# Rail-bound forging manipulator, 20 t

**Who needs it**
- Open-die forge shops whose press waits while a crane moves and turns the hot ingot.
- A heavy-machine builder makes it to order, six a year. It is a middle-priced machine: cost counts, but a stopped press costs more.

**Work to be held**
- 20 t, with a moment of 400 kN m measured at the jaws.
- Rounds of 250 to 1,100 mm.

**Movements**
- Travel: 13 m run, 400 mm/s reached within 0.5 s when loaded.
- Work axis: 1,000 to 1,750 mm over the rail head.
- Side shift 150 mm and swing 5° each way.
- Tilt 5° up and down over the whole lift.
- Endless rotation at 8 r/min, with the work's centre up to 250 mm off the axis.
- Level work may push the tongs 120 mm either way along the rails while the press squeezes.
- Jaws reach 1.7 m ahead of the carriage.

**Site**
- Rails at 3,500 mm gauge, 120 mm head, level with the floor.
- At most 12 m long, 5.5 m wide and 4.8 m high over the rails; 120 t with its track.
- 380 V, 50 Hz; 118 kW of installed drive motors. Works' cooling water is available.
- Radiant heat, falling scale, dust and press shocks, in shift work.

**Safety**
- If power or a supply line fails, the work stays gripped and does not sink.
- Emergency stops within reach from the floor and on the machine.

**Maker**
- A heavy fabrication and machine shop: cutting, bending, welding, heat treatment, milling, boring, turning, grinding and assembly. Everyday lathes swing 300 mm and hobs end at module 6; a heavy lathe is available. Suppliers cover castings, forged stock, plating, plastics, rubber, hydraulics and electrics.

The designer's answer:

**Loads from the brief**

20 t is 196 kN, so 400 kN m puts the work's centre 2.04 m beyond the jaws. The jaw pins lie 2.33 m ahead of the front suspension, and the tail is held 2.32 m behind it. The work alone therefore lifts the tail with 196 × 4.37 / 2.32 = 369 kN and loads the front with 565 kN. Carrier and tongs, estimated at 19 t, bring the front to about 700 kN.

**1. Hang the tongs from a parallelogram**

A carrier on vertical guides 1.2 m apart would press them with 196 × 4.37 / 1.2 = 714 kN, on sliding faces in falling scale. I use two parallel levers instead, on 240 mm shafts between box walls. Two tie rods make them move together. Their joints turn on pins, which can be sealed or greased.

The 1,551 mm arms swing 39°, which moves the tong axis from 880 to 1,925 mm. Two lift cylinders of 220 mm bore, behind a pressure reducer, give 2 × 0.95 × 12 MPa × 38,013 mm² = 867 kN. Their lever is shortest at the lowest position, 1.14 m, so they give at least 989 kN m. Work, carrier and tongs need 383 kN × 1.55 m = 594 kN m, plus about 120 kN m for the levers' own weight. An accumulator springs the lift, so the work can follow the press down.

**2. Shift front and rear separately**

One central slide could shift the work but not swing it. I give each lever its own plunger pair with 200 mm each way.

- Front: a 240 mm rod carries both hangers, and its ends are the plungers. At 11.5 MPa it pushes 494 kN; friction of 0.15 on 700 kN needs 105 kN. The hangers can swing sideways, so a guide link between them passes this push to a pin on the carrier.
- With 350 kN on each hanger and the rod fully shifted, bending is 235 kN m / 1,355 cm³ = 174 MPa. Hence 42CrMo4, and only shallow pin holes.
- If the lift pulls against work held in the dies, the tilt cylinder's push adds to the load on this rod. With the lift at 16 MPa it would see about 370 MPa, and at this diameter it yields at about 500. So the lift valve has a pressure reducer, set to 12 MPa. The lift cylinders' lever is at most 0.86 of the arms' reach, and the levers take off about 75 kN by their weight: 867 × 0.86 + 585 − 75 = 1,256 kN on both hangers, which is 312 MPa.
- Rear: 200 mm plungers push 478 kN and are also the trunnions of the tilt cylinder.

The hangers carry the carrier on 160 mm trunnions. At the shoulder these see 350 kN × 160 mm / 402 cm³ = 139 MPa. They are shrunk 170 mm deep into the block, with no weld at the loaded root.

**3. Hold the tail with the tilt cylinder**

Its 280 mm bore gives 585 kN at 10 MPa, against the 369 kN above. The stroke of 660 mm over 2.32 m gives 8° each way. The 220 mm rod also takes the rear side force, so rod and eye are one piece.

**4. Let the tongs yield along the rails**

The hangers swing about the shift rod. Two 200/90 mm cylinders between hangers and carrier centre them, and gas springs act on them only while the dies squeeze. At other times the axis is stiff, so the ingot does not swing during travel.

**5. Put the grip cylinder inside the spindle**

A cylinder behind the tail would need about 825 mm for stroke, piston and ends, and 300 mm for the rotary union. Only 950 mm lies between the gear wheel and the frame's cross tube. So the barrel slides inside the spindle, in a bronze bush in its 490 mm mouth, over a fixed piston.

The 380 mm bore gives 1,724 kN. Through links and levers this is about 800 kN at each jaw at mid opening. There, with one jaw above the other, the full moment pulls along the jaws with 400 / 1.2 = 333 kN, so the grooved faces need an effective friction of 0.42. With the jaws side by side, only their 460 mm length resists the moment, which is harder. Even with all pressure at their ends, friction would have to be 400 / (2 × 800 × 0.23) = 1.09; the jaws' V helps, but leaves no margin. A lock valve and a small accumulator on the union keep the pressure if a hose fails.

**6. Turn through two pinions**

An offset of 250 mm needs 49 kN m. Two 3,150 cm³ motors on a 60:12 gear give 70.6 kN m. Opposite pinions cancel each other's side load on the spindle. Spherical roller bearings carry it: 600 mm bore in front, floating, and 400 mm behind, locating. At 10 r/min the motors take 315 l/min, practically the pumps' whole 310 l/min.

**7. Travel on racks, not on wheel grip**

A loaded carriage of about 110 t needs 88 kN to reach 400 mm/s in 0.5 s, and about 11 kN for rolling. Two driven wheels with a mean 135 kN each, at friction 0.1, would give 27 kN. Two 2,000 cm³ motors with 5:1 gears and module 30 pinions give 124 kN on racks outside the rails.

Each side has a two-wheel bogie in front, an 800 mm wheel and a tail wheel. An estimated 90 t with its centre 2.5 m behind the bogie pins gives 2,207 kN m against tipping forward; the work brings 898 kN m. If the press drives lift and tilt to relief, it is 1,676 × 0.21 + 770 × 2.11 = 1,977 kN m: too close for an estimate, so mass and centre must be worked out before release. The tail wheels guard against tipping back.

**8. Keep power and controls behind the heat**

Tank, pumps, valves and cabinet stand on the rear deck. Two 55 kW pump sets and one of 7.5 kW supply 16 MPa. Motors, valves, bearings, seals, accumulators, sensors and electrics are bought. Hoses run between the walls and hang in loops to the moving parts. Brakes close by spring, holding valves lock the cylinders, and hose-burst valves sit in the lift cylinders' loaded ports and in both tilt ports.

**Making, at six a year**
- Frame, levers, hangers and carrier: S355 plate and tube, flame-cut, welded and stress-relieved, then bored. Rims are flat bar bent the easy way.
- Spindle, tong head, levers and jaws: sand-cast 42CrMo4. The volume pays for patterns, not forging dies. The tong castings have 1.5° draft and raised or sunk seats for machining.
- Gears and racks: beyond our hobs, so flame-cut with stock and milled.
- Pins and rods: 42CrMo4 or C45, ground; sliding rods are chromed.
- Bushes: phosphor bronze, most with grease grooves; hardened steel in the tong links.
- Rings and discs above the everyday lathe's swing: cut from plate or sawn from tube, then drilled or ground.

**Assembly and service**
1. Lay sole plates, racks, rails and buffers.
2. Weld the frame; fit lift cylinders, bogies, wheels and travel drives.
3. Build spindle and grip cylinder into the carrier; add gears, union, hangers and tongs.
4. Crane the carrier between the walls.
5. Lower the rear lever, then bring the front one in from the tong side; push in their shafts and the shift rod.
6. Mount the power pack; pipe, wire, flush and test.

Eleven hard-to-reach points get grease from a pump; the others have nipples. Wall openings let the front lever's pins and the lift cylinders' lower pins in and out.

**Check against the brief**
- 20 t at 400 kN m: not met with the jaws side by side, otherwise to be tested. Lift, tilt and front suspension carry it by calculation, fatigue left out; the jaws' bite is unproven, above all with the jaws side by side. Longer jaws or a stronger grip must be worked out and proved under load; they add weight in front.
- Rounds: met, about 200 to 1,290 mm.
- Travel: met by calculation, 15 m, 450 mm/s; 400 mm/s after 0.39 s.
- Height: met, 880 to 1,925 mm.
- Side shift: met, 200 mm each way.
- Swing: the slides allow 9.8°; clearance over the whole lift is to be tested.
- Tilt: missed. The full 8° is free only at 1,250 to 1,700 mm, without swing and with recoil centred. It falls to 1° nose up at the bottom and 1° nose down at the top. Cross beams, cross tube and levers must be laid out anew to free 5° from 1,000 to 1,750 mm, which may cost stiffness.
- Rotation: met, 70.6 kN m and nearly 10 r/min.
- Yield along the rails: met for level work, 150 mm each way.
- Reach: met, 1.9 m with jaws open at the lowest height.
- Envelope: met, about 10.7 × 4.83 × 4.19 m.
- Mass: estimated 105 t with track; to be weighed.
- Drive motors: met, 117.5 kW.
- Power or hose failure: provided for, to be tested, except slow leaks. The holding valves sit on the manifold, so a leak too small for the burst valves lets the work sink; lift and tilt cylinders need seat valves of their own. How long the grip's accumulator covers the union's leakage must be calculated.
- Emergency stops: met, on the cabinet, the walkway and both sides of the tail, there 1.35 m above the floor.
- Rails: met, 3,500 mm gauge, 120 mm heads, level with the floor.
- Heat, scale, dust, shocks and shift work: not shown. Temperatures at hoses and seals, and fatigue life, are still to be determined.
- Price: not costed.

Weak spots still open: the tilt limit rests on the control, with no mechanical stop; the new layout must free the whole stroke or add one. The rear shift must not use full force near the tilt rod's full extension, where the wear rings are overloaded; its valve needs a pressure reducer, which isn't in the model yet. 
If the press drives lift and tilt to their relief valves, at 15 and 12.5 MPa, each hanger pulls with (1,140 × 0.86 + 770 − 75) / 2 = 838 kN, and the shift rod sees 417 MPa of its 500, the trunnions 334 MPa, both without notches. If a notch and fatigue calculation fails them, they must be thicker or the relief pressures lower.

The model below still has the old jaws, frame and holding valves. All three hold up its release: the ingot hangs on the jaws, the tilt changes the frame, and a slow leak must not let the work sink.

design.py (build123d, millimetres) builds the pieces and their assembly, and ends with product, the parts list, where each made piece names the folder of its shop programs. Its other words: bodies: what moves as one, the first standing still; joins: how the copies of a body hold; joints: a tree, each at 0 in the pose drawn; stops: copies that meet at the end of a range; loops: pins that close a linkage; couples: gears, screws, belts and cables; followers: pushed along until they touch; cables: drawn only; order: each copy with the way it comes from, and how far; show: about six seconds of the product at work; stands: false if it is held, hung or bolted down; mounted: what a wall, door or bench holds; yearly: how many are made in a year; spec: the ratings, loads, sizes and flows of such a product; drives: what moves each axis; tools: tool points with their payload. Part 1 of 6:

FILE: design.py
"""Rail-bound forging manipulator, 20 t at 400 kN m. The tongs point to -y; heights are over the rail head."""

import math
from collections import defaultdict, namedtuple
from contextlib import contextmanager

from build123d import *


# ---------------------------------------------------------------- sizes

# Fits and threads
LEAD = 1  # lead-in chamfer
SEAL_LEAD, PLUNGER_LEAD = (2, 6), (4, 10)  # lead-in cones for the seals: high and long
END_PLAY = 0.5
PRESS = 0.09
BUSH_FLANGE = 10
SLIP, CUT_SLIP = 0.2, 4  # a bored and a flame-cut hole are so much wider than the tube that is welded in
PLAY = {90: 0.08, 100: 0.06, 140: 0.1, 160: 0.1, 200: 0.1, 220: 0.1, 240: 0.1}  # comes off a shaft of that size
PITCH = {6: 1, 8: 1.25, 12: 1.75, 16: 2, 18: 1.5, 20: 2.5, 22: 1, 24: 3, 40: 1.5, 42: 2, 48: 5, 60: 2, 80: 2}
CLEAR = {6: 6.6, 8: 9, 12: 13.5, 16: 17.5, 20: 22, 24: 26, 48: 52}
MAIN_PORT, PORT, SENSOR_PORT = 60, 42, 18  # DIN 3852 M60 x 2, M42 x 2 and M18 x 1.5, for studs of form E, which seal on the flat face
SPOT_FACE, SPOT_DEPTH = 64, 4  # the flat on a barrel that a port's ring seals on
KEYS = {100: (28, 6.4), 160: (40, 9.4)}  # DIN 6885: width, depth in the hub
KEY_TURNS = (0, 120)
NIPPLE, PIN_NIPPLE, PIN_FEED = 8, 16, 65  # threads of the grease nipples, and a link pin's cross holes from its middle
GREASE_GROOVE = (16, 2)  # wide and deep
CLAMP_HOLE = 9.5  # for the screws that hold a piece on the mill

Ring = namedtuple("Ring", "pcd count thread")  # a bolt circle
Ram = namedtuple("Ram", "family bore od rod gland_screws piston_screws seal_h spigot piston socket recess")
Shift = namedtuple("Shift", "name rod od flange bolts")  # a pair of plunger cylinders
Spigot = namedtuple("Spigot", "d length")

# Pins, their end caps, bushes and spherical bearings, by the pin's diameter
CAP_T = 20
CAP_D = {100: 140, 160: 200, 240: 290}
CAP_BOLTS = {100: Ring(56, 3, 16), 160: Ring(110, 6, 16), 240: Ring(170, 6, 16)}
BALLS = {100: (160, 55, 140, 85), 160: (260, 80, 225, 135), 200: (290, 100, 250, 130),
         240: (340, 100, 300, 140)}  # ISO 12240: outside, ring width, sphere, ball width
BALL_SEAT = {d: sizes[0] - 0.08 for d, sizes in BALLS.items()}
SNAP_RINGS = {100: (148, 165, 4), 160: (244, 268, 5)}  # DIN 472 circlips as fitted: bore, root of the groove, thickness
SNAP_GROOVE = {d: sizes[2] + 0.2 for d, sizes in SNAP_RINGS.items()}
SPACER_D = {100: 111, 160: 179}
FORK_GAP, FORK_T = 100, 60
FORK_W = FORK_GAP + 2 * FORK_T
EYE_R, EYE_T, EYE_FOOT, LUG_R = 125, 75, 170, 100

# Track
GAUGE = 3500
RAIL_X = GAUGE / 2
TRAVEL = (-3500, 11500)
RAIL_H, RAIL_HEAD, RAIL_FOOT, RAIL_WEB, RAIL_TOE = 170, 120, 170, 44, 25  # crane rail QU120
SOLE_L, SOLE_W, SOLE_T, SOLES, SOLE_X, ANCHOR_X = 5400, 820, 30, 4, 1730, (1590, 2090)
RAIL_TOP = SOLE_T + RAIL_H
TRACK_Y, RAIL_L = -4000, 20800
BUFFER_D, BUFFER_L, BUFFER_X, BUFFER_Z, STOP_L, DOG_L = 160, 580, 1400, -80, 400, 420  # under the floor's level
BUFFER_STROKE, BUFFER_BOLTS = 200, Ring(170, 4, 16)
CLIP_PITCH = 1800
RACK_M, RACK_TEETH, RACKS, RACK_T, RACK_X, RACK_LINE = 30, 25, 7, 80, 2000, -40
RACK_AHEAD = 44  # teeth before the pinion
RACK_BACKLASH, RACK_ROOT_R = 1, 11
TRAVEL_TEETH, GEAR_T, GUARD_W = 24, 100, 180
DRIVE = (4850, RACK_LINE + RACK_M * TRAVEL_TEETH / 2)
SWITCH_AT, SWITCH_GAP = (1555, 5200), 10
DRIVE_PILOT, DRIVE_BOLTS = 260, Ring(380, 8, 20)

# Side walls: points are (y, z), with a radius where the outline runs round a circle
WALL_W, WALL_T, RIM_T, RIM_BACK, RIM_R = 340, 60, 20, 10, 60
WALL_IN, WALL_OUT, WALL_GAP = RAIL_X - WALL_W / 2, RAIL_X + WALL_W / 2, WALL_W - 2 * WALL_T
TAIL_Z, TAIL_Y, SILL_Z = 1750, 8100, 80
WALL = [(5600, SILL_Z), (5600, 250), (7430, 920), (7430, 1170), (TAIL_Y, 1170), (TAIL_Y, TAIL_Z), (4520, TAIL_Z), (4520, 3040),
        (4280, 3120), (1680, 2860), (420, 1080), (420, 560), (1200, 560), (1380, SILL_Z)]
WINDOW = [(1680, 1510, 140), (1420, 940, 240), (1620, 900, 200)]
FRONT_PIVOT, REAR_PIVOT, SHAFT_D = (1900, 2600), (4220, 2840), 240
BOSS_D, BOSS_OUT = 310, 2040
CROSS_TUBE, TUBE_D, COVER_D, COVER_BOLTS = (4270, 1360), 380, 480, Ring(340, 12, 16)
ACCESS_D = 150
SWEEPERS, SWEEPER_T, SWEEPER_PLAY = {"Rail sweeper": (3050, 280), "Tail sweeper": (5700, 500)}, 40, 8  # place and top
BEAM = (500, 300, 20)  # box section
BEAMS = [(1700, 280), (2400, 230), (5500, 1600), (7700, 1600)]
LIFTING_EYES = (1800, 4000)
SPLICE_Z, SPLICE_L, SPLICE_T = 1790, 250, 8
STAY_BAR = [(3580, 750), (3900, 1190)]

# Bogies and wheels
BOGIE = [(0, 60), (1150, 60), (1150, 440), (1040, 550), (200, 550), (0, 350)]
BOGIE_GAP, BOGIE_T, EAR_T, EAR_R = 350, 45, 40, 130
BOGIE_W = BOGIE_GAP + 2 * BOGIE_T
BOGIE_BOSS_D, BOGIE_BUSH_L = 200, (BOGIE_W - WALL_GAP) / 2 - BUSH_FLANGE
BOGIE_PIN, AXLE_SPAN, BOGIE_STUDS = (590, 670), 540, [(260, 490), (920, 490)]
WHEEL_D, REAR_WHEEL_D, WHEEL_W, FLANGE_H, FLANGE_T = 480, 800, 130, 20, 25
AXLES = [(BOGIE_PIN[0] + s * AXLE_SPAN / 2, WHEEL_D / 2) for s in (-1, 1)]
REAR_AXLE, AXLE_BOSS_D, AXLE_BOSS_T = (3520, REAR_WHEEL_D / 2), 450, 40
TAIL_AXLE = (5400, WHEEL_D / 2)  # behind the travel pinion, under the power pack
WHEEL_BEARING, WHEEL_BOLTS, SLEEVE_D = (100, 165, 65), Ring(340, 6, 20), 119
WHEEL_SEAT = WHEEL_BEARING[1] - 0.07

# Levers: points are (y, z) from the lever's pivot
ARM, TOP_TUBE, LEG, TIE = (-1520, -310), (-1410, 230), (-350, -1270), (200, -660)
CHEEK_X, CHEEK_STEP = 1340, 20
HUB_L, HUB_BORE, PIVOT_BUSH_L = 2 * CHEEK_X + FORK_W, 270, 200
TUBE_EYE_X = 990
CHEEK_HEAD = [(0, 0, 270), (*TOP_TUBE, 230), (ARM[0], -360, 230), (-1090, -580, -110)]
CHEEK_SEAMS, SEAM_R = (0.1, 0.85), 8  # butt welds across the core's front, as parts of its height
REAR_CHEEK_X, REAR_CHEEK_T = 630, 160
CHEEK_TIE, CHEEK_TIE_D, CHEEK_TIE_WALL, CHEEK_WEB_T = (-850, -120), 300, 40, 40
LIFT_FOOT = (3130, 440)

# Cylinders
OIL_MPA, LIFT_MPA, TILT_MPA, FRONT_SHIFT_MPA = 16, 12, 10, 11.5  # the lift's spares the shift rod when the dies hold the work
MAIN = Ram("Main", 220, 290, 140, Ring(255, 12, 16), Ring(80, 4, 20), 10, 70, 130, 40, 30)
RECOIL = Ram("Recoil", 200, 250, 90, Ring(225, 16, 12), Ring(54, 6, 16), 7.5, 70, 130, 40, 30)
TILT = Ram("Tilt", 280, 350, 220, Ring(318, 16, 16), Ring(150, 8, 20), 10, 120, 200, 135, 25)  # its rod also carries the rear shift's side force
BOTTOM_T, GLAND_T, PORT_IN, WELD_LAND, PISTON_NECK = 60, 50, 30, 5, (25, 8)
SEAL_W, SEAL_H, STATIC_W, STATIC_H = 16, 10, 8, 5  # the grooves
ROD_SEAL_Z, STATIC_Z, SOCKET_SEAL_Z, WIPER_H, WIPER_W = 15, 35, 20, 8, 10
SENSOR_AT = (45, 72)  # in the bottom, beside the eye: the stroke sensor looks along the bore at the piston
SQUEEZE = 0.16  # of a groove's depth; the seals are drawn free
SEAL_FOOT, SEAL_CROWN = 0.55, 0.35  # of a seal's height and of its width
LIFT_STROKE, LIFT_ROD = 880, 1060
TILT_STROKE, TILT_ROD = 660, 1115  # to the middle of its eye
TILT_EYE_R, TILT_EYE_T, TILT_EYE_FOOT, TILT_FILLET = 115, 100, 140, 5
TILT_COLLAR, TILT_NOSE_D, GLAND_RING_T = (296, 15), 260, 30
WEAR_W, WEAR_T, WEAR_GAP = 50, 2.5, 0.25  # the tilt cylinder's wear rings, and how far they keep iron from steel
PISTON_WEAR_Z, GLAND_WEAR_Z, TILT_SEAL_Z = (63, 118), (-32, -87), 160
THRUST_R, THRUST_PAD, THRUST_CUP_D = 115, (135, 200, 15), 185  # the tilt eye's thrust bearings: sphere; the pad's bore, outside and spigot; cup
RECOIL_STROKE, RECOIL_ROD = 130, 795  # 150 each way at the tongs, and a reserve for the swing
ROD_THREAD, THREAD_RELIEF = Spigot(60, 70), (57, 6)  # M60 x 2, with an undercut to DIN 76
RECOIL_EYE_FOOT, EYE_SHANK, EYE_LOCK_X = 200, 120, 160

# Side shift and hangers: depths are under the shift rod
SHIFT, SHIFT_NOW = 200, -100
ROD_D, ROD_SEAT, SLIDE_BUSH_L, SLIDE_FLANGE = 240, 260, 115, 295
FRONT_SHIFT = Shift("front shift", ROD_D, 296, 420, Ring(380, 12, 20))
REAR_SHIFT = Shift("rear shift", 200, 280, 390, Ring(340, 12, 20))
YOKE_PLAY, YOKE_CROWN = 0.4, (0.25, 30)  # the yoke's bushes are so much wider, and eased so high and long at both ends
ROD_NOSE_L, ROD_NOSE_PILOT, ROD_NOSE_FLOOR = 30, (40, 8), 12
SHIFT_L, SHIFT_END, SHIFT_FLANGE_T, SHIFT_PORT = 480, 40, 40, 130
SHIFT_GAP, SPACER_GAP, SPACER_BEVEL = 8, 4, 34  # round the rod, in the barrel and in the cheek
BACK_UP_H, BACK_UP_L, BACK_UP_LAND, BACK_UP_FLOAT, BACK_UP_PLAY = 20, 40, 12, 2, 0.1  # the ring that carries the plunger seal
FACE_RING_H, FACE_CORD, FACE_STEP = 16, 5, 4  # its O-ring: the seat over the rod, the cord, the seat's depth
CHEEK_COVER_T, SHIFT_WIPER_H, WIPER_RING = 30, 16, (296, 45)
COLLAR_D, COLLAR_L, COLLAR_PIN, COLLAR_PINS = 290, 70, (30, 55), 4
HANGER_X, KNUCKLE_W, KNUCKLE_R, KNUCKLE_FOOT, KNUCKLE_EAR_T, KNUCKLE_EAR_R = 750, 240, 200, 180, 70, 155
HANGER_PIN, HANGER_STUB, HANGER_BALL = 345, 890, 1330
HANGER_T, HANGER_HEAD, HANGER_EYE_R = 120, 250, 190
YOKE_D, RIB_X, RIB_T, YOKE_SEAM_X, YOKE_SEAM = 320, 490, 70, 140, (8, 0.4)
GUIDE_BAR, GUIDE_D, GUIDE_REACH = (-130, -440), 160, 600
STUB_D, STUB_BASE, KING_BASE = 140, 15, 40
STUB_SPIGOT, TRUNNION_SPIGOT, SPIGOT_FILLET, SOCKET_BEVEL = Spigot(110, 100), Spigot(160, 170), 4, 5
TRUNNION_D, TRUNNION_PIN = 195, 110  # the shoulder, and the dowel behind it
HUB_LUG_X, HUB_LUG_T = -195, 110
TILT_BLOCK, BILLET_R = (480, 470, 300), 60
PLUNGER_FLANGE, PLUNGER_PILOT, PLUNGER_SCREWS = (296, 50), (50, 25), Ring(252, 12, 24)

# Carrier: stations are y, heights are over the tong axis
AXIS_Z = 1200
ROD_Y, ROD_Z = FRONT_PIVOT[0] + ARM[0], FRONT_PIVOT[1] + ARM[1]
TILT_Y, TILT_BALL = REAR_PIVOT[0] + ARM[0], 510
BLOCK_T, BLOCK_W, BLOCK_R, REAR_BLOCK_R, REAR_BLOCK_TOP = 200, 1180, 490, 420, 380
HOUSING_D, HOUSING_BORE, FRONT_RING = 750, 690, (900, 40)
HORN_GAP, HORN_T, HORN_TOP = 220, 120, 90  # the tilt rod's fork
FRONT_BEARING, REAR_BEARING, BEARING_FLOAT, BEARING_EDGE = (600, 800, 150), (400, 600, 200), 2, 5
FRONT_COVER_D, FRONT_COVER_T, FRONT_COVER_SCREWS, LIP_SEAL = 940, 40, Ring(870, 32, 20), (640, 690, 25)
RETAINER, RETAINER_BOLTS = (550, 688, 40), Ring(650, 16, 20)
OUTRIGGER, OUTRIGGER_T = (1760, 250), 160
OUTRIGGER_TOP, OUTRIGGER_FLAT, OUTRIGGER_R = 420, 1000, 400  # it passes under the front lever's hub and over the cross beam
LINE_HOLE, LINE_HOLE_D, CARRIER_DIVIDER, OIL_LEVEL = (-390, 300), 70, (-540, 290), -420
CASE_Y, CASE_FRONT_T, CASE_L, CASE_COVER_T, CASE_R, CASE_EAR_R, CASE_WALL = 2950, 40, 180, 50, 630, 260, 60
GEAR_M, WHEEL_TEETH, PINION_TEETH, GEAR_SHIFT, GEAR_Y = 18, 60, 12, 0.4, 3030
MOTOR_X = GEAR_M * (WHEEL_TEETH + PINION_TEETH) / 2
CASE_BACK = CASE_Y + CASE_FRONT_T + CASE_L + CASE_COVER_T
GEAR_BOLTS, GEAR_DOWEL, DOWEL_DEPTH = Ring(320, 12, 24), 25, 50
MOTOR_PILOT, MOTOR_BOLTS = 280, Ring(345, 8, 20)
ROTOR_BOLTS, UNION_BOLTS, UNION_SEAL, UNION_MOUNT = Ring(160, 4, 16), Ring(250, 4, 16), (110, 150, 15), (30, 44, 8)
GRIP_LOCK, GRIP_LOCK_SCREWS = (200, 130, 80), (150, 40)

# Spindle and clamp cylinder
TURN_NOW = 20
FLANGE_Y, TONG_FLANGE_D, TONG_FLANGE_T, TONG_SCREWS = 100, 800, 120, Ring(710, 24, 48)
SPINDLE_BORE, FLOOR_Y, FLOOR_T, WAIST_D, WAIST_BORE, TAIL_BORE = 490, 1110, 110, 480, 330, 241
FLANGE_FILLET, SPINDLE_FILLET, SEAT_RELIEF = 10, 20, 4
TAIL_FILLET, RING_CHAMFER = 10, 11
TAIL_WELD_Y, TAIL_BEVEL, ROOT_FACE, BACKING_LIP = 2510, 45, 2, (220, 15)  # the tail's butt weld; the lip under its root: bore and length
CAST_STOCK = 4  # on the faces of a casting that are machined
CLAMP_BORE, CLAMP_OD, CLAMP_ROD, CLAMP_STROKE, CLAMP_PILOT, CLAMP_ROD_SCREWS = 380, 460, 200, 585, 100, Ring(140, 8, 20)
CLAMP_PISTON_Y, CLAMP_CAP_T, CLAMP_WELD, CLAMP_SPIGOT, CLAMP_SCREWS = 240, 120, 35, 30, Ring(420, 32, 16)
CLAMP_PISTON_L = 130
CLAMP_SEAL, FACE_SEAL_D = 35, 170  # from the piston's back, and the inside of the groove in that back
GLAND_RELIEF, CROSS_HOLE, COUNTERBORE = (240, 26), 16, (33, 22)
CLAMP_L = CLAMP_STROKE + CLAMP_PISTON_L + CLAMP_SPIGOT
CLAMP_ROD_L, CLAMP_NOSE, CLAMP_HEEL = FLOOR_Y - CLAMP_PISTON_Y - CLAMP_PISTON_L, 60, 30
GUIDE_BUSH_L, PILOT_L, VENT, VENT_TURNS = 370, 30, (40, 6), (0, 120, 240)
FEED_TUBE, FEED_PIPE, FEED_BORE, FEED_SOCKET = (65, 54), (30, 22), (60, 765), 30
FEED_PLAY, FEED_FLOAT, FEED_END_L, FEED_RING_Z, FEED_CORD, FEED_GROOVE = 0.08, 0.5, 70, 14, 2, (3.2, 1.5)

# Tongs: points are (forward, outward) from the lever's pivot
TONG_PIVOT, JAW_PIN, TONG_TAIL, TONG_KNEE = (1170, 240), (780, 360), (-450, 330), (240, 420)
HEAD_W, HEAD_GAP, HEAD_FRONT, HEAD_R, BRIDGE_H, NECK_D, NECK_BORE, NECK_END = 790, 510, 1450, 250, 296, 610, 492, 260
HEAD_PILOT = SPINDLE_BORE + PRESS + 0.05
BRIDGE_T, BRIDGE_BEVEL = 100, 20  # the bridge's rear edges clear the closed levers
TONG_W, TONG_TAIL_W, TONG_HUB_R, TONG_END_R, TONG_WALL = 670, 390, 190, 130, 110
TONG_HUB_W = HEAD_GAP - 10
SEAT_DEPTH, CAP_SEAT_D, THRUST_D, SCREW_SEAT_D = 5, {100: 160, 160: 220}, 230, 75  # the castings' machined seats
JAW_L, JAW_W, JAW_LIP, JAW_ROOT, JAW_LUG, JAW_SHIM = 460, 440, 225, 125, 90, 4
JAW_SWING, JAW_STOP, JAW_HORN, JAW_STOP_D, JAW_STOP_L = (-20, 25), (150, 145), 104, 40, 200  # the stop pin by radius and angle
JAW_GROOVES, JAW_GROOVE = 5, (40, 12)  # wide and deep
LINK_L, LINK_R, LINK_T, LINK_GAP = 720, 85, 150, 160
LINK_BUSH_L = LINK_GAP - 2 * END_PLAY
CROSS_V, CROSS_FOOT, CROSS_T = 95, 100, 70
CROSS_Y = -TONG_PIVOT[0] - TONG_TAIL[0] + math.sqrt(LINK_L ** 2 - (TONG_PIVOT[1] + TONG_TAIL[1] - CROSS_V) ** 2)
GRIP_OPEN = CLAMP_PISTON_Y - CLAMP_CAP_T - CROSS_FOOT - CROSS_Y
DRAFT = 1.5

# Deck and stair
DECK_T, DECK_EDGE, DECK_FRONT, WALK_FRONT = 20, -2730, 4620, 5200
DECK_Z = TAIL_Z + DECK_T
BRACKETS = (5750, 6900, 8050)
RAILING_X, RAILING_Z, RAILING_FRONT, RAILING_BACK, POSTS, HANDRAIL_D, POST_D = -2705, 2750, 5230, 8050, 7, 40, 30
POST_PITCH, HANDRAIL_WALL, KICK_T = 450, 4, 8
GUARD_X, GUARD_Y = 1875, 8075  # the railing on the far and the rear edge
CORNER_POST, REAR_POSTS, REAR_POST_PITCH = 130, 8, 475
GUARD_END = GUARD_X - CORNER_POST - (REAR_POSTS - 1) * REAR_POST_PITCH
GUARD_JOINT = GUARD_END + 2 * REAR_POST_PITCH  # a bar is 6000 long, so the rail is butt-welded over a post
GUARD_BAR_D, GUARD_BARS = 16, (2160, 2435, 2710)  # they shut the end of the walkway
KICK_H, SKIRT_H, SKIRT_T = 110, 110, 10
STAIR_W, STRINGER_T, STAIR_FOOT, STAIR_TOP, STRINGER_RUN = 710, 10, (3830, 250), (5110, 1880), 190
STAIR_RUN = (STAIR_TOP[0] - STAIR_FOOT[0]) / (STAIR_TOP[1] - STAIR_FOOT[1])
TREADS, TREAD_Z, RISE, TREAD = 8, 300, 190, (150, 40, 4)
HANDRAIL_END_Z, STRINGER_END = 800, WALK_FRONT + 500

# Power pack: places on the tank's lid are (x, y) from its middle
TANK_AT, TANK, TANK_T, LID_T = (-780, 6400), (2240, 2400, 1590), 10, 20
LID_Z = DECK_Z + TANK[2] + LID_T
PUMPS, PUMP_HOLE, PUMP_BOLTS = [(-570, -200), (525, -200)], 420, Ring(500, 8, 16)  # IEC flange FF500
PILOT_PUMP, FILTER, COOLER = (0, 700), (-100, -850), (-600, 700)
LID_HOLE, LID_BOLTS, FOOT_BOLTS = 200, Ring(265, 4, 16), Ring(240, 4, 16)
BREATHER, LEVEL_SWITCH = (700, -900), (700, 700)
PIPE_HOLES, PIPE_HOLE_D = [(-570, -590), (525, -590), (0, 400)], 50
LEAK_PORTS = [(-505, -1000), (-480, -1040), (-405, -1000), (-380, -1040)]
RELIEF_PORTS, RELIEF_HOLE_D = [(-1000, -637), (-1000, -212), (-1000, 213), (-620, -1040), (90, -1040)], 40  # the safety blocks' tank lines
MANHOLE_AT, MANHOLE, MANHOLE_BOLTS, GASKET_T = (200, 0), (600, 720, 30), Ring(665, 24, 12), 3  # from the middle of the far side
DRAIN, WATER_PORTS = (-400, 60), [(-1480, 8020), (-1280, 8020)]  # from the middle of the tank's floor, and on the deck
BOTTLE_D, TALL_BOTTLE, SHORT_BOTTLE, SAFETY_H, INLINE_H = 270, 1790, 1440, 230, 100
BOTTLE_X, BOTTLE_Y, BOTTLE_PITCH, BOTTLE_SHELVES, FRONT_BOTTLE = -2090, 5975, 425, (2290, 3330), (-1600, 5000)
BOTTLE_HOLE, STAY_Z = BOTTLE_D + 6, {"Short stay": 2900, "Long stay": BOTTLE_SHELVES[1]}
GUSSET, GUSSET_T, GUSSET_Y = (240, 130), 12, BOTTLE_PITCH + 148
TANK_RAIL_H, TANK_RAIL_Y, STANCHION_X = 340, 60 - TANK[1] / 2, 185
MANIFOLD_AT, MANIFOLD = (-250, 4940), (1500, 350, 300)
VALVES = {"recoil": 2, "lift": 2, "travel": 2, "rotation": 2, "grip": 1, "tilt": 1, "rear shift": 1, "front shift": 1}  # drives that each feeds
VALVE_FIRST, VALVE_PITCH, VALVE_WAY = -400, 148, 23
# ISO 4401-08 (NG25), from the middle of the screws
VALVE_SCREWS = [(s * 46.05, s * y) for s in (-1, 1) for y in (-65.1, 11.9, 65.1)]
VALVE_PORTS = {"P": (28.55, -11.9), "T": (28.55, 35.7), "A": (-28.55, 11.9), "B": (-28.55, -35.7)}
VALVE_PINS = [(50.85, -29.4), (-46.05, 35.7)]
PORT_ROWS, GALLERIES, GALLERY_Z = {"A": 150, "B": 240}, {"P": -30, "T": 55}, 60
MANIFOLD_BOTTLE, TWIN_SIDE = (-665, VALVE_PORTS["B"][1]), 37
MANIFOLD_FEET = [(x, y) for x in (-600, 600) for y in (-205, 205)]
GREASE_PUMP, DECK_DIVIDER, DIVIDER = (1100, 7300), (1350, 4850), (70, 200, 30)
SPLITTERS, SPLITTER, SPLITTER_PITCH = [(850, 4850), (1000, 4850), (1150, 4850), (560, 7800)], (70, 260, 30), 40
STATION, STATION_PAD_T, FLOOR_STATION_Z, WALK_STATION = (80, 120, 60), 20, 1350, (6950, 2900)  # emergency stops

# Cabinet: devices are (x, z) on the mounting plate, then width, height and depth
CABINET_AT, CABINET, CANOPY = (1205, 5400), (1080, 400, 1980), (1100, 90, 3)
CABINET_FRAME = (50, 6)  # round the sunk front panel: wide and deep
CANOPY_L, CABINET_BOLTS, PANEL, PANEL_BOLTS = 1400, (900, 260), (960, 1700, 6), (900, 1640)
CABINET_FLOOR, EARTH_STUDS = 16, {"supply": (-300, -700), "frame": (-200, -700), "door": (-100, -700)}
DEVICES = {"Main breaker": ([(-330, 480)], 140, 260, 110), "Soft starter": ([(-40, 480), (170, 480)], 170, 310, 210),
           "Pilot starter": ([(360, 480)], 60, 200, 130), "Power supply": ([(-330, 0)], 120, 150, 150),
           "Control breaker": ([(-435, 0)], 54, 90, 75), "Safety relay": ([(-150, 0)], 90, 130, 120), "Fieldbus station": ([(180, 0)], 420, 150, 80),
           "Valve amplifier": ([(0, -400)], 480, 160, 200)}

# ---------------------------------------------------------------- sketches and features that many pieces share

X, Y, Z = Vector(1, 0, 0), Vector(0, 1, 0), Vector(0, 0, 1)
BASE = (Align.CENTER, Align.CENTER, Align.MIN)
HANG = (Align.CENTER, Align.CENTER, Align.MAX)
SIDES = (-1, 1)


def aim(at, z, x=None):
    """A place with its z axis along z."""
    return Plane(origin=at, z_dir=z, x_dir=x or (Y if abs(Vector(z).X) > 0.9 else X)).location


def polar(radius, angle):
    return Vector(radius, 0).rotate(Axis.Z, angle)


def course(corners, closed=True):
    """Straights and arcs round circles (x, y, radius), anticlockwise; a negative radius is hollow, none is a corner."""
    spots = [(Vector(c[:2]), c[2] if len(c) > 2 else 0) for c in corners]
    runs = []
    for (a, ra), (b, rb) in zip(spots, spots[1:] + spots[:closed]):
        out = (b - a).normalized().rotate(Axis.Z, -math.degrees(math.acos((ra - rb) / (b - a).length)))
        runs.append((a + out * ra, b + out * rb))
    edges = []
    for k, (start, end) in enumerate(runs):
        edges.append(Edge.make_line(start, end))
        onward = runs[(k + 1) % len(runs)][0]
        if (closed or k + 1 < len(runs)) and (onward - end).length > 1e-6:
            edges.append(Edge.make_tangent_arc(end, end - start, onward))
    return Wire(edges)


def outline(*corners):
    return Face(course(corners))


def oblong(width, height):
    return outline(*[(a * width / 2, b * height / 2) for a, b in ((-1, -1), (1, -1), (1, 1), (-1, 1))])


def inset(points, by):
    """An open chain of points, moved to its left."""
    points = [Vector(p) for p in points]
    left = [Z.cross(b - a).normalized() for a, b in zip(points, points[1:])]
    return [p + (m + n) * (by / (1 + m.dot(n))) for p, m, n in zip(points, left[:1] + left, left + left[-1:])]


def bent_path(points, radius):
    with BuildLine() as line:
        FilletPolyline(*points, radius=radius)
    return line.wire()


def spots(ring, centre=(0, 0)):
    """The points of a bolt circle; they straddle the x axis."""
    return [Vector(centre) + polar(ring.pcd / 2, (k + 0.5) * 360 / ring.count) for k in range(ring.count)]


def corners_of(width, height):
    return [(a * width / 2, b * height / 2) for a in SIDES for b in SIDES]


def through(d, *places):
    """Holes right through the part that is being built."""
    with Locations(*places):
        Hole(d / 2)


def weld_hole(d, *centres):
    """Flame-cut holes with room to spare; the tube lies on their lower edge while it is welded."""
    through(d + CUT_SLIP, *[Vector(p) + Y * (CUT_SLIP / 2) for p in centres])


def drilled(d, depth, *places):
    """Blind holes that end in the drill's point."""
    tip = depth + d / 2 / math.tan(math.radians(59))
    drill = Solid.revolve(Plane.XZ * outline((0, 0), (0, -tip), (d / 2, -depth), (d / 2, 0)), 360, Axis.Z)
    with Locations(*places):
        add(drill, mode=Mode.SUBTRACT)


def sunk(d, depth, *places):
    with Locations(*places):
        Cylinder(d / 2, depth, align=HANG, mode=Mode.SUBTRACT)


def tapped(d, depth, face, points=((0, 0),)):
    """Blind threads in a face, drilled three pitches deeper."""
    places = [face * Pos(*p) for p in points]
    drilled(d - PITCH[d], depth + 3 * PITCH[d], *places)
    sunk(d, depth, *places)


def grease_hole(depth, *places):
    drilled(NIPPLE - PITCH[NIPPLE], depth, *places)
    sunk(NIPPLE, 12, *places)


def radial(d, z, turn=0):
    """A place on the outside of a round piece."""
    return Rot(0, 0, turn) * aim((d / 2, 0, z), X)


def ball_bore(d, *places):
    """The seat of a spherical bearing, with a groove for a retaining ring on each side."""
    through(BALL_SEAT[d], *places)
    with Locations(*places), Locations(*[(0, 0, s * (BALLS[d][1] + SNAP_GROOVE[d]) / 2) for s in SIDES]):
        Cylinder(SNAP_RINGS[d][1] / 2, SNAP_GROOVE[d], mode=Mode.SUBTRACT)


def slab(sketch, thickness, mode=Mode.ADD):
    """A plate about its middle plane."""
    extrude(Pos(0, 0, -thickness / 2) * sketch, thickness, dir=Z, mode=mode)


def drafted(sketch, width, mode=Mode.ADD):
    """The same with draft from the parting plane z = 0."""
    half = Solid.extrude_taper(sketch, Z * (width / 2), DRAFT)
    add(half.fuse(half.mirror(Plane.XY)), mode=mode)


def turned(*points):
    """A body of revolution about z from (diameter, z)."""
    revolve(Plane.XZ * outline(*[(d / 2, z) for d, z in points]), Axis.Z)


def stack(z, *steps):
    """Cylinders (diameter, length), one on the other from z upward."""
    for d, length in steps:
        with Locations((0, 0, z)):
            Cylinder(d / 2, length, align=BASE)
        z += length


def groove(d, root, middle, width):
    """Four points of a turned outline; a negative width runs downward."""
    return [(d, middle - width / 2), (root, middle - width / 2), (root, middle + width / 2), (d, middle + width / 2)]


def keyways(d, width, depth, turns, length, z=0, mode=Mode.SUBTRACT):
    with Locations(*[Pos(0, 0, z) * Rot(0, 0, turn) for turn in turns]):
        Box(d / 2 + depth - (0.4 if mode == Mode.ADD else 0), width, length, align=(Align.MIN, Align.CENTER, Align.CENTER), mode=mode)


def tube(bore, od, length):
    with BuildPart() as part:
        Cylinder(od / 2, length, align=BASE)
        through(bore, (0, 0))
    return part.part


def bolted_ring(sizes, bolts):
    with BuildPart() as part:
        add(tube(*sizes))
        through(CLEAR[bolts.thread], *spots(bolts))
    return part.part


def hollow_section(width, height, wall):
    with BuildSketch() as section:
        RectangleRounded(width, height, 2 * wall)
        RectangleRounded(width - 2 * wall, height - 2 * wall, wall, mode=Mode.SUBTRACT)
    return section.sketch


def box_tube(width, height, wall, length):
    with BuildPart() as part:
        extrude(hollow_section(width, height, wall), length)
    return part.part


def plate(thickness, *corners, holes=()):
    """A plate with holes (x, y, diameter)."""
    with BuildPart() as part:
        slab(outline(*corners), thickness)
        for x, y, d in holes:
            through(d, (x, y))
    return part.part


def flat(width, height, thickness):
    with BuildPart() as part:
        Box(width, height, thickness)
    return part.part


def strip(path, thickness, width):
    """Flat bar bent the easy way along a path in the XY plane."""
    with BuildPart() as part:
        with BuildSketch(Plane(path @ 0, x_dir=Z, z_dir=path % 0)):
            Rectangle(width, thickness)
        sweep(path=path)
    return part.part


def pipe(path, d, wall):
    with BuildPart() as part:
        with BuildSketch(Plane(path @ 0, x_dir=Z, z_dir=path % 0)):
            Circle(d / 2)
            Circle(d / 2 - wall, mode=Mode.SUBTRACT)
        sweep(path=path)
    return part.part


def channel(width, height, t, length):
    """Sheet with two flanges folded down, inside radius 1.5 t; its top lies on z = 0 and its length along y."""
    with BuildPart() as part:
        with BuildSketch(Plane.XZ):
            with Locations((0, -height)):
                RectangleRounded(width, 2 * height, 2.5 * t)
                RectangleRounded(width - 2 * t, 2 * height - 2 * t, 1.5 * t, mode=Mode.SUBTRACT)
                Rectangle(width, height, align=(Align.CENTER, Align.MAX), mode=Mode.SUBTRACT)
        extrude(amount=length / 2, both=True)
    return part.part


def gear_sketch(module, teeth, shift, backlash):
    """Spur teeth of 20 degrees with round roots; each flank is two arcs through its involute. A tooth lies on +x."""
    involute = lambda a: math.degrees(math.tan(a) - a)
    pressure, pitch_r = math.radians(20), module * teeth / 2
    base_r, tip_r = pitch_r * math.cos(pressure), pitch_r + module * (1 + shift)
    foot_r, root_r = max(pitch_r - module * (1 - shift), base_r), pitch_r - module * (1.35 - shift)
    thick = module * (math.pi / 2 + 2 * shift * math.tan(pressure)) - backlash
    half = lambda r: math.degrees(thick / (2 * pitch_r)) + involute(pressure) - involute(math.acos(base_r / r))
    radii = [foot_r + (tip_r - foot_r) * f for f in (0, 0.12, 0.35, 0.65, 1)]
    low_r, step, edges = pitch_r - module * (1 - shift), 360 / teeth, []
    for here in (k * step for k in range(teeth)):
        up, down = [polar(r, here - half(r)) for r in radii], [polar(r, here + half(r)) for r in radii[::-1]]
        root = [polar(low_r, here + half(foot_r)), polar(root_r, here + step / 2), polar(low_r, here + step - half(foot_r))]
        runs = [[polar(low_r, here - half(foot_r)), up[0]], up[:3], up[2:], [up[-1], down[0]], down[:3], down[2:], [down[-1], root[0]], root]
        edges += [Edge.make_line(*run) if len(run) == 2 else Edge.make_three_point_arc(*run) for run in runs if run[0] != run[-1]]
    return Face(Wire(edges))


def pin(d, grip, greased=False, feeds=()):
    """A headed pin; an end cap is bolted to its tip. feeds: cross holes of a long grease way, from the pin's middle."""
    shank, head = d - PLAY[d], CAP_D[d]
    with BuildPart() as part:
        turned((0, -grip), (shank - 4 * LEAD, -grip), (shank, 2 * LEAD - grip), (shank, 0), (head, 0), (head, CAP_T - 2), (head - 4, CAP_T), (0, CAP_T))
        tapped(16, 26, aim((0, 0, -grip), -Z), spots(CAP_BOLTS[d]))
        if greased:  # the cross holes lie toward the ends of the link's bush, clear of the middle, where the pin bends most
            drilled(PIN_NIPPLE - PITCH[PIN_NIPPLE], CAP_T + grip / 2 + PIN_FEED + 5, (0, 0, CAP_T))
            sunk(PIN_NIPPLE, 16, (0, 0, CAP_T))
            through(8, *[aim((0, 0, s * PIN_FEED - grip / 2), Y) for s in SIDES])
        if feeds:  # the way is this wide since the drill goes 14 diameters deep
            drilled(PORT - PITCH[PORT], CAP_T + grip / 2 + max(feeds) + 5, (0, 0, CAP_T))
            sunk(PORT, 20, (0, 0, CAP_T))
            through(8, *[aim((0, 0, -grip / 2 - z), Y) for z in feeds])
    return part.part


def shaft(d, length):
    """A ground bar with an end cap at each end."""
    with BuildPart() as part:
        Cylinder((d - PLAY[d]) / 2, length)
        for s in SIDES:
            tapped(16, 26, aim((0, 0, s * length / 2), Z * s), spots(CAP_BOLTS[d]))
    return part.part


def end_cap(d):
    with BuildPart() as part:
        Cylinder(CAP_D[d] / 2, CAP_T, align=BASE)
        chamfer(part.edges().sort_by(Axis.Z)[-1], 2)
        through(CLEAR[16], *spots(CAP_BOLTS[d]))
    return part.part


def bush(bore, seat, length, flange=0, grooved=True, crown=(LEAD, LEAD)):
    """Pressed in down to z = 0, which closes its bore to size. A flange is faced to suit, which sets the end play.
    A grease groove runs round it inside and outside, and a hole joins the two. crown: the cones at both ends of the bore, high and long."""
    od, free, top = seat + PRESS, bore + PRESS, BUSH_FLANGE - END_PLAY if flange else 0
    collar, (wide, deep), (high, long) = [(flange, 0), (flange, top)] if flange else [], GREASE_GROOVE, crown
    outer, inner = groove(od, od - 2 * deep, -length / 2, wide), groove(free, free + 2 * deep, -length / 2, -wide)
    with BuildPart() as part:
        turned((free + 2 * high, -length), (od - 2 * LEAD, -length), (od, 2 * LEAD - length), *outer * grooved, (od, 0), *collar,
               (free + 2 * high, top), (free, top - long), *inner * grooved, (free, long - length))
        if grooved:
            sunk(6, od / 4, radial(od, -length / 2))
    return part.part


def ball_spacer(d):
    return tube(d + 1, SPACER_D[d], (d - BALLS[d][3]) / 2 - END_PLAY)


def stub(d, base_d, base, spigot):
    """A journal for a spherical bearing. Its spigot is shrunk in up to the shoulder, and carries the bending moment."""
    shank, top, root = d - PLAY[d], base + d, spigot.d + PRESS
    with BuildPart() as part:
        turned((0, -spigot.length), (root - 4 * LEAD, -spigot.length), (root, 2 * LEAD - spigot.length), (root, 0), (base_d, 0), (base_d, base),
               (shank, base), (shank, top - 2 * LEAD), (shank - 4 * LEAD, top), (0, top))
        fillet(part.edges().filter_by(GeomType.CIRCLE).sort_by_distance((root / 2, 0, 0))[0], SPIGOT_FILLET)
        tapped(16, 26, Pos(0, 0, top), spots(CAP_BOLTS[d]))
    return part.part


def spigot_sockets(spigot, *places):
    """Their mouths are bevelled to clear the spigot's fillet."""
    drilled(spigot.d, spigot.length + 2, *places)
    with Locations(*places):
        Cone(spigot.d / 2, spigot.d / 2 + SOCKET_BEVEL, SOCKET_BEVEL, align=HANG, mode=Mode.SUBTRACT)


# ---------------------------------------------------------------- pins, caps and bushes

def make_eye_pin():
    return pin(100, FORK_W)


def make_bogie_pin():
    return pin(100, BOGIE_W + 2 * EAR_T, feeds=[s * (WALL_GAP + BOGIE_BUSH_L) / 2 for s in SIDES])


def make_bogie_axle():
    return pin(100, BOGIE_W)


def make_rear_axle():
    return pin(100, WALL_W + AXLE_BOSS_T)


def make_tail_axle():
    return pin(100, WALL_W)


def make_tail_pin():
    return pin(100, TONG_TAIL_W - 2 * SEAT_DEPTH, greased=True)


def make_jaw_pin():
    return pin(100, TONG_W - 2 * SEAT_DEPTH, feeds=[s * (JAW_W - JAW_LUG) / 2 for s in SIDES])


def make_hanger_pin():
    return pin(160, 2 * KNUCKLE_R, feeds=[0])


def make_tong_pin():
    return pin(160, HEAD_W - 2 * SEAT_DEPTH, feeds=[0])


def make_tilt_pin():
    return pin(100, HORN_GAP + 2 * HORN_T)


def make_crosshead_pin():
    return pin(100, LINK_GAP + 2 * CROSS_T, greased=True)


def make_small_cap():
    return end_cap(100)


def make_large_cap():
    return end_cap(160)


def make_shaft_cap():
    return end_cap(SHAFT_D)


def make_pivot_bush():
    return bush(SHAFT_D, HUB_BORE, PIVOT_BUSH_L, 295)


def make_slide_bush():
    return bush(ROD_D, ROD_SEAT, SLIDE_BUSH_L, SLIDE_FLANGE)


def make_yoke_bush():
    """Wide and crowned, so that the rod bends freely inside the stiff yoke."""
    return bush(ROD_D + YOKE_PLAY, ROD_SEAT, SLIDE_BUSH_L, SLIDE_FLANGE, crown=YOKE_CROWN)


def make_bogie_bush():
    return bush(100, 116, BOGIE_BUSH_L, 180)


def make_lever_bush():
    return bush(160, 180, 125, THRUST_D)


def make_pin_bush():
    return bush(160, 180, 125)


def make_link_bush():
    return bush(100, 116, LINK_BUSH_L)


def make_tong_bush():
    return bush(100, 116, LINK_BUSH_L, grooved=False)


def make_small_spacer():
    return ball_spacer(100)


def make_large_spacer():
    return ball_spacer(160)


def make_thrust_pad():
    """One on each face of the tilt rod's eye. Their sphere has the ball's centre, so the side force passes the ball and its circlips by."""
    (bore, od, deep), face, spigot = THRUST_PAD, TILT_EYE_T / 2, BALLS[100][0]
    with BuildPart() as part:
        turned((bore, face - deep), (spigot - 2 * LEAD, face - deep), (spigot, face - deep + 2 * LEAD), (spigot, face), (od, face), (od, THRUST_R), (bore, THRUST_R))
        Sphere(THRUST_R, mode=Mode.INTERSECT)
    return part.part


def make_tilt_spacer():
    """The cup in which a thrust pad turns; it lies against the fork, and is faced to suit."""
    r = THRUST_R + END_PLAY / 2
    rim, back = math.ceil(math.sqrt(r ** 2 - (THRUST_CUP_D / 2 - LEAD) ** 2)), (HORN_GAP - END_PLAY) / 2
    with BuildPart() as part:
        turned((101, rim), (THRUST_CUP_D, rim), (THRUST_CUP_D, back), (101, back))
        Sphere(r, mode=Mode.SUBTRACT)
    return part.part


# ---------------------------------------------------------------- track

def make_sole_plate():
    with BuildPart() as part:
        Box(SOLE_W, SOLE_L, SOLE_T)
        with Locations(*[(x - SOLE_X, 0) for x in ANCHOR_X]), GridLocations(0, SOLE_L / 4, 1, 4):  # for the anchors in the floor
            Hole(20)
    return part.part


RACK_CLAMPS = [((k + 0.5) * math.pi * RACK_M, -3 * RACK_M) for k in range(0, RACK_TEETH, 4)]  # hold it on the mill


def make_rack():
    pitch, flank = math.pi * RACK_M, math.radians(20)
    half, root, foot = (pitch - RACK_BACKLASH) / 4, -1.25 * RACK_M, -RAIL_H - RACK_LINE
    tip, low = half - RACK_M * math.tan(flank), root + RACK_ROOT_R
    hollow = half - low * math.tan(flank) + RACK_ROOT_R / math.cos(flank)
    tooth = [(hollow, low, -RACK_ROOT_R), (tip, RACK_M, 0), (-tip, RACK_M, 0), (-hollow, low, -RACK_ROOT_R)]
    teeth = [((k + 0.5) * pitch + along, z, r) for k in reversed(range(RACK_TEETH)) for along, z, r in tooth]
    return plate(RACK_T, (0, root), (0, foot), (RACK_TEETH * pitch, foot), (RACK_TEETH * pitch, root), *teeth, holes=[(*p, CLAMP_HOLE) for p in RACK_CLAMPS])


def make_end_stop():
    with BuildPart() as part:
        slab(outline((0, -RAIL_H), (STOP_L, -RAIL_H), (STOP_L, 50 - RAIL_H), (100, 0), (0, 0)), BUFFER_D)
        tapped(16, 26, aim((0, BUFFER_Z, 0), -X), spots(BUFFER_BOLTS))
    return part.part


def make_buffer_dog():
    top, toe = BEAMS[0][1] - BEAM[1] / 2, 20 - RAIL_H
    return plate(BUFFER_D, (-DOG_L / 2, toe), (DOG_L / 2, toe), (DOG_L / 2, top), (-DOG_L / 2, top))


def make_switch_cam():
    return flat(300, RAIL_H + SILL_Z - 35 - SWITCH_GAP, 20)


def make_switch_bracket():
    reach = WALL_IN - SWITCH_AT[0]
    return plate(20, (-30, -100), (reach, -150), (reach, 150), (-30, 100), holes=[(0, 0, SENSOR_PORT)])


# ---------------------------------------------------------------- frame

WALL_SEAM = (WALL[0][0], TAIL_Z)


def make_tail_plate():
    return plate(WALL_T, *WALL[1:6], WALL_SEAM)


def make_wall_plate():
    with BuildPart() as part:
        slab(outline(WALL[0], WALL_SEAM, *WALL[6:]), WALL_T)
        slab(outline(*WINDOW), WALL_T, Mode.SUBTRACT)
        weld_hole(BOSS_D, FRONT_PIVOT, REAR_PIVOT)
        weld_hole(TUBE_D, CROSS_TUBE)
        through(ACCESS_D, LIFT_FOOT, Vector(FRONT_PIVOT) + Vector(TIE))
        through(100, REAR_AXLE, TAIL_AXLE)
        through(116, BOGIE_PIN)
        through(DRIVE_PILOT, DRIVE)
        through(20, *spots(DRIVE_BOLTS, DRIVE))
    return part.part


def rim_path(first, last):
    """The rim's middle line between two corners of the wall; it stops short of the next rim."""
    points = inset((WALL + WALL)[first:last + 1], RIM_BACK + RIM_T / 2)
    points[0] += (points[1] - points[0]).normalized() * RIM_BACK
    points[-1] += (points[-2] - points[-1]).normalized() * (RIM_BACK + RIM_T)
    return points


def tail_rim_path():
    """It starts behind the tail wheel's sweeper."""
    foot, knee, *rest = rim_path(1, 5)
    start = SWEEPERS["Tail sweeper"][0] + SWEEPER_T / 2 + RIM_BACK
    return bent_path([foot + (knee - foot) * ((start - foot.X) / (knee.X - foot.X)), knee, *rest], RIM_R)


def deck_rim_path():
    return bent_path(rim_path(5, 7), RIM_R)


def top_rim_path():
    return bent_path(rim_path(7, 11), RIM_R)


def sill_rim_path():
    points = rim_path(12, 14)
    return bent_path([*points[:2], (REAR_AXLE[0] - 500, points[2].Y)], RIM_R)


def window_liner_path():
    """It stays open at the back, where the wall drains."""
    y, middle = WINDOW[0][0] + WINDOW[0][2] + RIM_T / 2, (WINDOW[0][1] + WINDOW[2][1]) / 2
    return course([(y, middle + RIM_T), *[(a, b, r + RIM_T / 2) for a, b, r in WINDOW], (y, middle - RIM_T)], closed=False)


def make_top_rim():
    with BuildPart() as part:
        add(strip(top_rim_path(), RIM_T, WALL_GAP))
        sunk(50, RIM_T, aim((WALL[11][0] + RIM_BACK, BOGIE_PIN[1], 0), -X))  # a sight hole to the bogie pin
    return part.part


def make_deck_rim():
    return strip(deck_rim_path(), RIM_T, WALL_GAP)


def make_tail_rim():
    return strip(tail_rim_path(), RIM_T, WALL_GAP)


def make_sill_rim():
    return strip(sill_rim_path(), RIM_T, WALL_GAP)


def make_window_liner():
    return strip(window_liner_path(), RIM_T, WALL_GAP)


def make_pivot_boss():
    return tube(SHAFT_D, BOSS_D, BOSS_OUT - HUB_L / 2 - BUSH_FLANGE)


def make_lifting_eye():
    return plate(30, (-75, 0), (75, 0), (0, 95, 75), holes=[(0, 95, 90)])


def make_splice_plate():
    return flat(WALL_GAP - 20, SPLICE_L, SPLICE_T)


def make_stay_bar():
    return flat(round(math.dist(*STAY_BAR), -1), 40, 20)


def make_cross_beam():
    return box_tube(*BEAM, 2 * WALL_IN)


def make_cross_tube():
    with BuildPart() as part:
        Cylinder(TUBE_D / 2, 2 * WALL_OUT)
        through(TUBE_D - 80, (0, 0))
        for s in SIDES:
            tapped(16, 26, aim((0, 0, s * WALL_OUT), Z * s), spots(COVER_BOLTS))
    return part.part


def make_tube_cover():
    with BuildPart() as part:
        Cylinder(COVER_D / 2, CAP_T, align=BASE)
        through(CLEAR[16], *spots(COVER_BOLTS))
    return part.part


def make_axle_boss():
    return tube(100, AXLE_BOSS_D, AXLE_BOSS_T)

def sweeper(name):
    """Straddles the rail head, and clears scale off it. The wheels' flanges touch first, so it takes no side force."""
    half, notch, toe, top = WALL_GAP / 2, RAIL_HEAD / 2 + SWEEPER_PLAY, -35, SWEEPERS[name][1]
    return plate(SWEEPER_T, (-half, toe), (-notch, toe), (-notch, 4), (notch, 4), (notch, toe), (half, toe), (half, top), (-half, top))


def make_rail_sweeper():
    return sweeper("Rail sweeper")


def make_tail_sweeper():
    return sweeper("Tail sweeper")


def make_lift_lug():
    """Reaches round the cross beam, over and under it."""
    (y, z), wing = BEAMS[1], 70
    front, back, low, high = y - 150, y + BEAM[0] / 2, z - BEAM[1] / 2, z + BEAM[1] / 2
    notch = [(front, high), (back, high), (back, low - CUT_SLIP), (front, low - CUT_SLIP)]
    return plate(FORK_T, *notch, (front, low - wing), (back, low - wing), (LIFT_FOOT[0], z - 110), (*LIFT_FOOT, LUG_R), (LIFT_FOOT[0] - 170, z + 110),
                 (back, high + wing), (front, high + wing), holes=[(*LIFT_FOOT, 100)])


def make_pivot_shaft():
    return shaft(SHAFT_D, 2 * BOSS_OUT)


# ---------------------------------------------------------------- running gear

def make_bogie_side():
    return plate(BOGIE_T, *BOGIE, holes=[(*p, 100) for p in AXLES] + [(*p, 24) for p in BOGIE_STUDS])


def make_bogie_ear():
    return plate(EAR_T, (0, 0, EAR_R), (-110, -250, 50), (110, -250, 50), holes=[(0, 0, 100)])


def make_bogie_boss():
    """Fills the bogie's fork, so that the flange of a bush takes the side force."""
    return tube(116, BOGIE_BOSS_D, BOGIE_BUSH_L - WALL_T)


def bogie_nose_path():
    return bent_path(inset([(WALL[11][0] - 30, BOGIE[4][1]), *BOGIE[4:], BOGIE[0]], RIM_BACK + RIM_T / 2), RIM_R)


def make_bogie_nose():
    return strip(bogie_nose_path(), RIM_T, BOGIE_GAP)


def make_bogie_back():
    return flat(BOGIE_GAP, 340, 15)


def wheel(d):
    """The tread; its flanges are bolted on, since the lathe swings 300"""
    with BuildPart() as part:
        Cylinder(d / 2, WHEEL_W)
        through(WHEEL_SEAT, (0, 0))
        for s in SIDES:
            tapped(20, 32, aim((0, 0, s * WHEEL_W / 2), Z * s), spots(WHEEL_BOLTS))
    return part.part


def wheel_flange(d):
    """Guides the wheel on the rail, holds the bearing in, and keeps scale off its seal."""
    with BuildPart() as part:
        Cylinder(d / 2 + FLANGE_H, FLANGE_T, align=BASE)
        through(SLEEVE_D + 4, (0, 0))
        through(CLEAR[20], *spots(WHEEL_BOLTS))
    return part.part


def make_bogie_wheel():
    return wheel(WHEEL_D)


def make_rear_wheel():
    return wheel(REAR_WHEEL_D)


def make_bogie_wheel_flange():
    return wheel_flange(WHEEL_D)


def make_rear_wheel_flange():
    return wheel_flange(REAR_WHEEL_D)


def make_bogie_wheel_sleeve():
    return tube(101, SLEEVE_D, (BOGIE_GAP - WHEEL_W) / 2)


def make_rear_wheel_sleeve():
    return tube(101, SLEEVE_D, (WALL_GAP - WHEEL_W) / 2)


def make_travel_pinion():
    with BuildPart() as part:
        slab(gear_sketch(RACK_M, TRAVEL_TEETH, 0, RACK_BACKLASH / 2), GEAR_T)
        through(160, (0, 0))
        keyways(160, *KEYS[160], KEY_TURNS, GEAR_T)
    return part.part


def pinion_guard_path():
    return bent_path([(440, -200), (440, 200), (200, 440), (-200, 440), (-440, 200), (-440, -200)], RIM_R)


def make_pinion_guard():
    return strip(pinion_guard_path(), RIM_T, GUARD_W)


# ---------------------------------------------------------------- levers

HUB_NIPPLES = [radial(TUBE_D, z) for z in (FORK_W / 2 - 5, HUB_L - FORK_W / 2 + 5)]
CORE_NIPPLE = radial(2 * (CHEEK_HEAD[0][2] - CHEEK_STEP), 0)


def greased_tube(bore, od, length, nipples):
    with BuildPart() as part:
        add(tube(bore, od, length))
        grease_hole((od - bore) / 2 + 5, *nipples)
    return part.part


def make_lever_hub():
    return greased_tube(HUB_BORE, TUBE_D, HUB_L, HUB_NIPPLES)


def make_top_tube():
    return tube(TUBE_D - 60, TUBE_D, 2 * CHEEK_X - FORK_W)


def make_tube_eye():
    return plate(30, (-65, 0), (65, 0), (0, 50, 65), holes=[(0, 50, 70)])


def make_cheek_plate():
    with BuildPart() as part:
        slab(outline(*CHEEK_HEAD, (*LEG, 130), (0, -950, -120), (*TIE, 120)), FORK_T)
        weld_hole(TUBE_D, (0, 0))
        through(BALL_SEAT[ROD_D], ARM)
        through(100, LEG, TIE)
        through(90, TOP_TUBE)  # vents the tube
        through(20, *spots(FRONT_SHIFT.bolts, ARM))
    return part.part


def make_cheek_core():
    """The frame between two cheek plates; it ends above their forks."""
    head = [(y, z, r - CHEEK_STEP) for y, z, r in CHEEK_HEAD]
    shape, front = outline(*head, (-540, -1040, 50), (-200, -700, 60)), course(head[1:3], closed=False)
    with BuildPart() as part:
        slab(shape, FORK_GAP)
        with Locations(*[front @ t + Z.cross(front % t) * (SEAM_R / 2) for t in CHEEK_SEAMS]):
            Cylinder(SEAM_R, FORK_GAP)
        slab(outline((-420, 20, 120), (-1050, 130, 120), (-1050, -150, 120), (-520, -640, 120)), FORK_GAP, Mode.SUBTRACT)
        weld_hole(TUBE_D, (0, 0))
        through(BALL_SEAT[ROD_D], ARM)
        grease_hole(70, CORE_NIPPLE)  # feeds the hub through the gap round it
    return part.part


def make_rear_cheek():
    with BuildPart() as part:
        slab(outline((0, 0, 270), (*ARM, 220)), REAR_CHEEK_T)
        weld_hole(TUBE_D, (0, 0))
        through(BALL_SEAT[REAR_SHIFT.rod], ARM)
        through(CLEAR[20], CHEEK_TIE)  # vents the tube
        for s in SIDES:
            tapped(20, 45, aim((*ARM, s * REAR_CHEEK_T / 2), Z * s), spots(REAR_SHIFT.bolts))
    return part.part


REAR_CHEEK_GAP = 2 * REAR_CHEEK_X - REAR_CHEEK_T
CHEEK_WEB_L = math.hypot(*CHEEK_TIE) - (TUBE_D + CHEEK_TIE_D) / 2


def make_cheek_tie():
    """Ties the rear cheeks together, as near to their shift cylinders as the tilt cylinder's swing allows."""
    return tube(CHEEK_TIE_D - 2 * CHEEK_TIE_WALL, CHEEK_TIE_D, REAR_CHEEK_GAP)


def make_cheek_web():
    """Takes the side force from the tie into the hub."""
    return flat(REAR_CHEEK_GAP, CHEEK_WEB_L, CHEEK_WEB_T)


def make_tie_arm():
    with BuildPart() as part:
        slab(outline((0, 0, 260), (*TIE, 120)), FORK_T)
        weld_hole(TUBE_D, (0, 0))
        through(100, TIE)
    return part.part


TIE_L = math.dist(FRONT_PIVOT, REAR_PIVOT)
TIE_NIPPLES = [aim((-EYE_R, 0, 0), -X), aim((TIE_L + EYE_R, 0, 0), X)]
TIE_CLAMPS, EYE_CLAMPS = [(x, 0) for x in (250, 350, TIE_L - 350, TIE_L - 250)], [(110, 0), (150, 0)]
